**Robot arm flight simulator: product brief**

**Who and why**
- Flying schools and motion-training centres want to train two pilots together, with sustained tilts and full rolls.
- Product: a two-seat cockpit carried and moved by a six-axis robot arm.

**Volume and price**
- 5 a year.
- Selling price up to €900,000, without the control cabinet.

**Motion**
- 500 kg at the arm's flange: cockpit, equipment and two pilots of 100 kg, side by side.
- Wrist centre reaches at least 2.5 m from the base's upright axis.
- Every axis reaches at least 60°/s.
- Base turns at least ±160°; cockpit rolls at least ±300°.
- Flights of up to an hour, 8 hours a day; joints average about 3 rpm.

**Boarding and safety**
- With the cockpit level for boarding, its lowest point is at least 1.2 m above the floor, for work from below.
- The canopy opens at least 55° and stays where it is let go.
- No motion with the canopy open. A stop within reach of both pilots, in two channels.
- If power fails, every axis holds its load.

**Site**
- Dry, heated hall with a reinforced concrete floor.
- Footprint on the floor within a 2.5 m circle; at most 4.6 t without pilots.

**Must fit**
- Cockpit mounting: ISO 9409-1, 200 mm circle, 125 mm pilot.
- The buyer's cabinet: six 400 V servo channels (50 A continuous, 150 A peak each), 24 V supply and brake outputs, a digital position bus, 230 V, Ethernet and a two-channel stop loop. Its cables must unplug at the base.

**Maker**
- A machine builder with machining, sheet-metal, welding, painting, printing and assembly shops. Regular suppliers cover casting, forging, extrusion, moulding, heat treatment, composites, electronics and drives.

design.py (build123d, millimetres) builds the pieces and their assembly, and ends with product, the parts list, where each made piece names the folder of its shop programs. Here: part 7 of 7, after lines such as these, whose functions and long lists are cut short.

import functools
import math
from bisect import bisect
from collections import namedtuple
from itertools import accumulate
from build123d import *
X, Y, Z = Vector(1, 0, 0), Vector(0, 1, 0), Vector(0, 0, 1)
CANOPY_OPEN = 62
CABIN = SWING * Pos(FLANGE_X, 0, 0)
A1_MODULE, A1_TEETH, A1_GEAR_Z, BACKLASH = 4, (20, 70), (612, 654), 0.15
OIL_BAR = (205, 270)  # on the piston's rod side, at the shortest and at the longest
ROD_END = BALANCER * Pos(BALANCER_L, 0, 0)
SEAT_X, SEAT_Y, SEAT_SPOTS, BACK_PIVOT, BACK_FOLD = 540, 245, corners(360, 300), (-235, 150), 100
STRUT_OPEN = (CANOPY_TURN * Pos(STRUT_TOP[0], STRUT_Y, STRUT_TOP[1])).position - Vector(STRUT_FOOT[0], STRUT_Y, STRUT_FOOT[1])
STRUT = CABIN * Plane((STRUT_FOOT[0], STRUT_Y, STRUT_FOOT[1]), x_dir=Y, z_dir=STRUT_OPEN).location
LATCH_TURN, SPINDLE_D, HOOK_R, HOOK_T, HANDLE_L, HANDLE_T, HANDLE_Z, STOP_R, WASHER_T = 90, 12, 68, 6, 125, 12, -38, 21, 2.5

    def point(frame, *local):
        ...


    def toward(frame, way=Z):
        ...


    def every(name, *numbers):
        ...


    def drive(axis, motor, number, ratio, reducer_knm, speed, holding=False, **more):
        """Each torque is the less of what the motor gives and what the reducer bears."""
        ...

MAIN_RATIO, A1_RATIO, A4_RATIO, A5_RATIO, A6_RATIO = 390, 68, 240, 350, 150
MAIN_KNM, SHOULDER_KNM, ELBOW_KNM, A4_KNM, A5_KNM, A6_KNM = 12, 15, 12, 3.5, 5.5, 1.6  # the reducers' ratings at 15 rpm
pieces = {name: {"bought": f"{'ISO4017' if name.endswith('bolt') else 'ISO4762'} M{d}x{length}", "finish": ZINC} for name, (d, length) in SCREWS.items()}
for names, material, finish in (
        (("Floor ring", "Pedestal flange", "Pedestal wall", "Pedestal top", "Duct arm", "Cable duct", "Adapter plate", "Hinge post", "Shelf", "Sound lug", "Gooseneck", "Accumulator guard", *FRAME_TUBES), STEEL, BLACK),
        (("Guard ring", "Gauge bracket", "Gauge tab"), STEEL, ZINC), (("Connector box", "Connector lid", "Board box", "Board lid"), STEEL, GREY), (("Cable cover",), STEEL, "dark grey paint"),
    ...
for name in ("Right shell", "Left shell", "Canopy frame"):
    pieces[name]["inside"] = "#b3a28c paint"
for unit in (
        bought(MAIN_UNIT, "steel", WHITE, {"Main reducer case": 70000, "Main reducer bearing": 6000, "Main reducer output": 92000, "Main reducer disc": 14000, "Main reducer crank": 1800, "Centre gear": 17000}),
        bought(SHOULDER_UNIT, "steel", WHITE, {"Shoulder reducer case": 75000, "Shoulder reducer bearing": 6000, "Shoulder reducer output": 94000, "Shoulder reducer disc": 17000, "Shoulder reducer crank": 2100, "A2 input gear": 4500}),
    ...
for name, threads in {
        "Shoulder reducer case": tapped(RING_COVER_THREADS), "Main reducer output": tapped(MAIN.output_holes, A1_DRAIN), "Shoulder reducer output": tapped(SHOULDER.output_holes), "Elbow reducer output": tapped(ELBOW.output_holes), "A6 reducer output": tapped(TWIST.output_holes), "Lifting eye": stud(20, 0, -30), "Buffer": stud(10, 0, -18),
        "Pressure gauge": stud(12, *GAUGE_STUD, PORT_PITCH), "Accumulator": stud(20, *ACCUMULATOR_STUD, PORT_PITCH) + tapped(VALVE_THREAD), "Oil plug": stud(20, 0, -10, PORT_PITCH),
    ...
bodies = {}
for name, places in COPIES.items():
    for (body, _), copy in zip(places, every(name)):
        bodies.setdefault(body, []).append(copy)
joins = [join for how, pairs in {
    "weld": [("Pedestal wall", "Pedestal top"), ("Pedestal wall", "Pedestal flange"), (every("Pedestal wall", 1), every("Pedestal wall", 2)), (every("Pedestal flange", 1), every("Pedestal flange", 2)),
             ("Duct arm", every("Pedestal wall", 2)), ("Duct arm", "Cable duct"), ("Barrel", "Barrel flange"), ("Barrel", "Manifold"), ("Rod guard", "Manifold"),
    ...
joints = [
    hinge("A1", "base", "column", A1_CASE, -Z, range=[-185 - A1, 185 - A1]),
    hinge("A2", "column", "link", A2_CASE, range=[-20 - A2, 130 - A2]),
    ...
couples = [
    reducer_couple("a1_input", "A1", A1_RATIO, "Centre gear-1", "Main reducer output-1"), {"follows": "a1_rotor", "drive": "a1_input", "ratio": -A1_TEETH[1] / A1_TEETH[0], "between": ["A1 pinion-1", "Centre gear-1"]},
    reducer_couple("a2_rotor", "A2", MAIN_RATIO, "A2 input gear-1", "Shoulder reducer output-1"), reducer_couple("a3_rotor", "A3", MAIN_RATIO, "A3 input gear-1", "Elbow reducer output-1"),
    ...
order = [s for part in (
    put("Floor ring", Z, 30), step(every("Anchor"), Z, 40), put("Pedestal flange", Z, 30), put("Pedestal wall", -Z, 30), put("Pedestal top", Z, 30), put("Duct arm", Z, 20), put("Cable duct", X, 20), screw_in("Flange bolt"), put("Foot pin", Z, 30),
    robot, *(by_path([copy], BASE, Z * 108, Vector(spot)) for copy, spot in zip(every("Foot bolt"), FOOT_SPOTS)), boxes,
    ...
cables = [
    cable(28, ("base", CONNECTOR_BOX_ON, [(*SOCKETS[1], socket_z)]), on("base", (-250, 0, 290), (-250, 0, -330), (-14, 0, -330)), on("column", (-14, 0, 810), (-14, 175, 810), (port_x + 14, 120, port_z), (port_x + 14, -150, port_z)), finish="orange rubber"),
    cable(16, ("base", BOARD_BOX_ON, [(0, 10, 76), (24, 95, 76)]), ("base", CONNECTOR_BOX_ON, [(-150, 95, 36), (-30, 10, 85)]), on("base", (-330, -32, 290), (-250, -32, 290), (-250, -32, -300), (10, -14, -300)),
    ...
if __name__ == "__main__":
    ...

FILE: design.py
    product = {
        "name": "Robot arm flight simulator",
        "yearly": 5,
        "pieces": pieces,
        "bodies": bodies,
        "joins": joins,
        "joints": joints,
        "stops": [{"joint": "strut_rod", "at": end, "between": ["Strut rod-1", "Strut tube-1"]} for end in joints[-3]["range"]]
        + [{"joint": "latch", "at": end, "between": ["Inner handle-1", "Latch stop-1"]} for end in (0, LATCH_TURN)],
        "loops": [{"between": ["balancer_rod", "link"], "at": point(ROD_END), "axis": toward(ROD_END, Y)}, {"between": ["strut_rod", "canopy"], "at": point(STRUT, 0, 0, STRUT_OPEN.length), "axis": toward(STRUT, X)}],
        "couples": couples,
        # The balancer takes a share of A2's load
        "drives": [drive("A1", "Main motor", 1, A1_RATIO * A1_TEETH[1] / A1_TEETH[0], MAIN_KNM, 69), drive("A2", "Main motor", 2, MAIN_RATIO, SHOULDER_KNM, 69, holding=True), drive("A3", "Main motor", 3, MAIN_RATIO, ELBOW_KNM, 69, holding=True),
                   drive("A4", "Wrist motor", 1, A4_RATIO, A4_KNM, 77), drive("A5", "Wrist motor", 2, A5_RATIO, A5_KNM, 76, holding=True, **{"with": "A4"}), drive("A6", "Wrist motor", 3, A6_RATIO, A6_KNM, 120, **{"with": "A4"})],
        "tools": [{"on": "Floor-1", "at": point(CABIN, SEAT_X, 0, 200), "payload_kg": 200}],  # two pilots; with the cockpit they make up the arm's 500 kg
        "carries": [{"on": [seat], "newtons": 1000} for seat in every("Seat pan")],
        "cables": cables,
        "order": order,
        "show": [{"move": dict(zip(("A1", "A2", "A3", "A4", "A5", "A6"), pose), canopy=canopy, latch=latch, right_backrest=BACK_FOLD, left_backrest=BACK_FOLD), "seconds": seconds} for pose, canopy, latch, seconds in (
            ((0, 0, 0, 0, 0, 0), 0, 0, 0.5), ((0, 0, 0, 0, 0, 0), -CANOPY_OPEN, 0, 0.8), *((pose, -CANOPY_OPEN, LATCH_TURN, seconds) for pose, seconds in (
                ((0, 0, 0, 0, 0, 0), 0.3), ((-25, 35, -15, 0, -25, 25), 1.2), ((25, 25, -35, 35, -45, -75), 1.4), ((0, 30, -20, 0, -34, -180), 1.3), ((0, 10, 0, 0, -10, 0), 2))))],
        "tolerances": {"together": [["Foot", "Pedestal top"], ["Foot", "Drum"]]},  # their pin holes run through the foot, and are reamed with the pieces bolted up
        "stands": False,
        "mounted": every("Anchor") + every("Floor ring"),
        "spec": {"loads": [{"in": "Barrel-1", "bar": OIL_BAR[1]}], "grams": 4050000},
    }
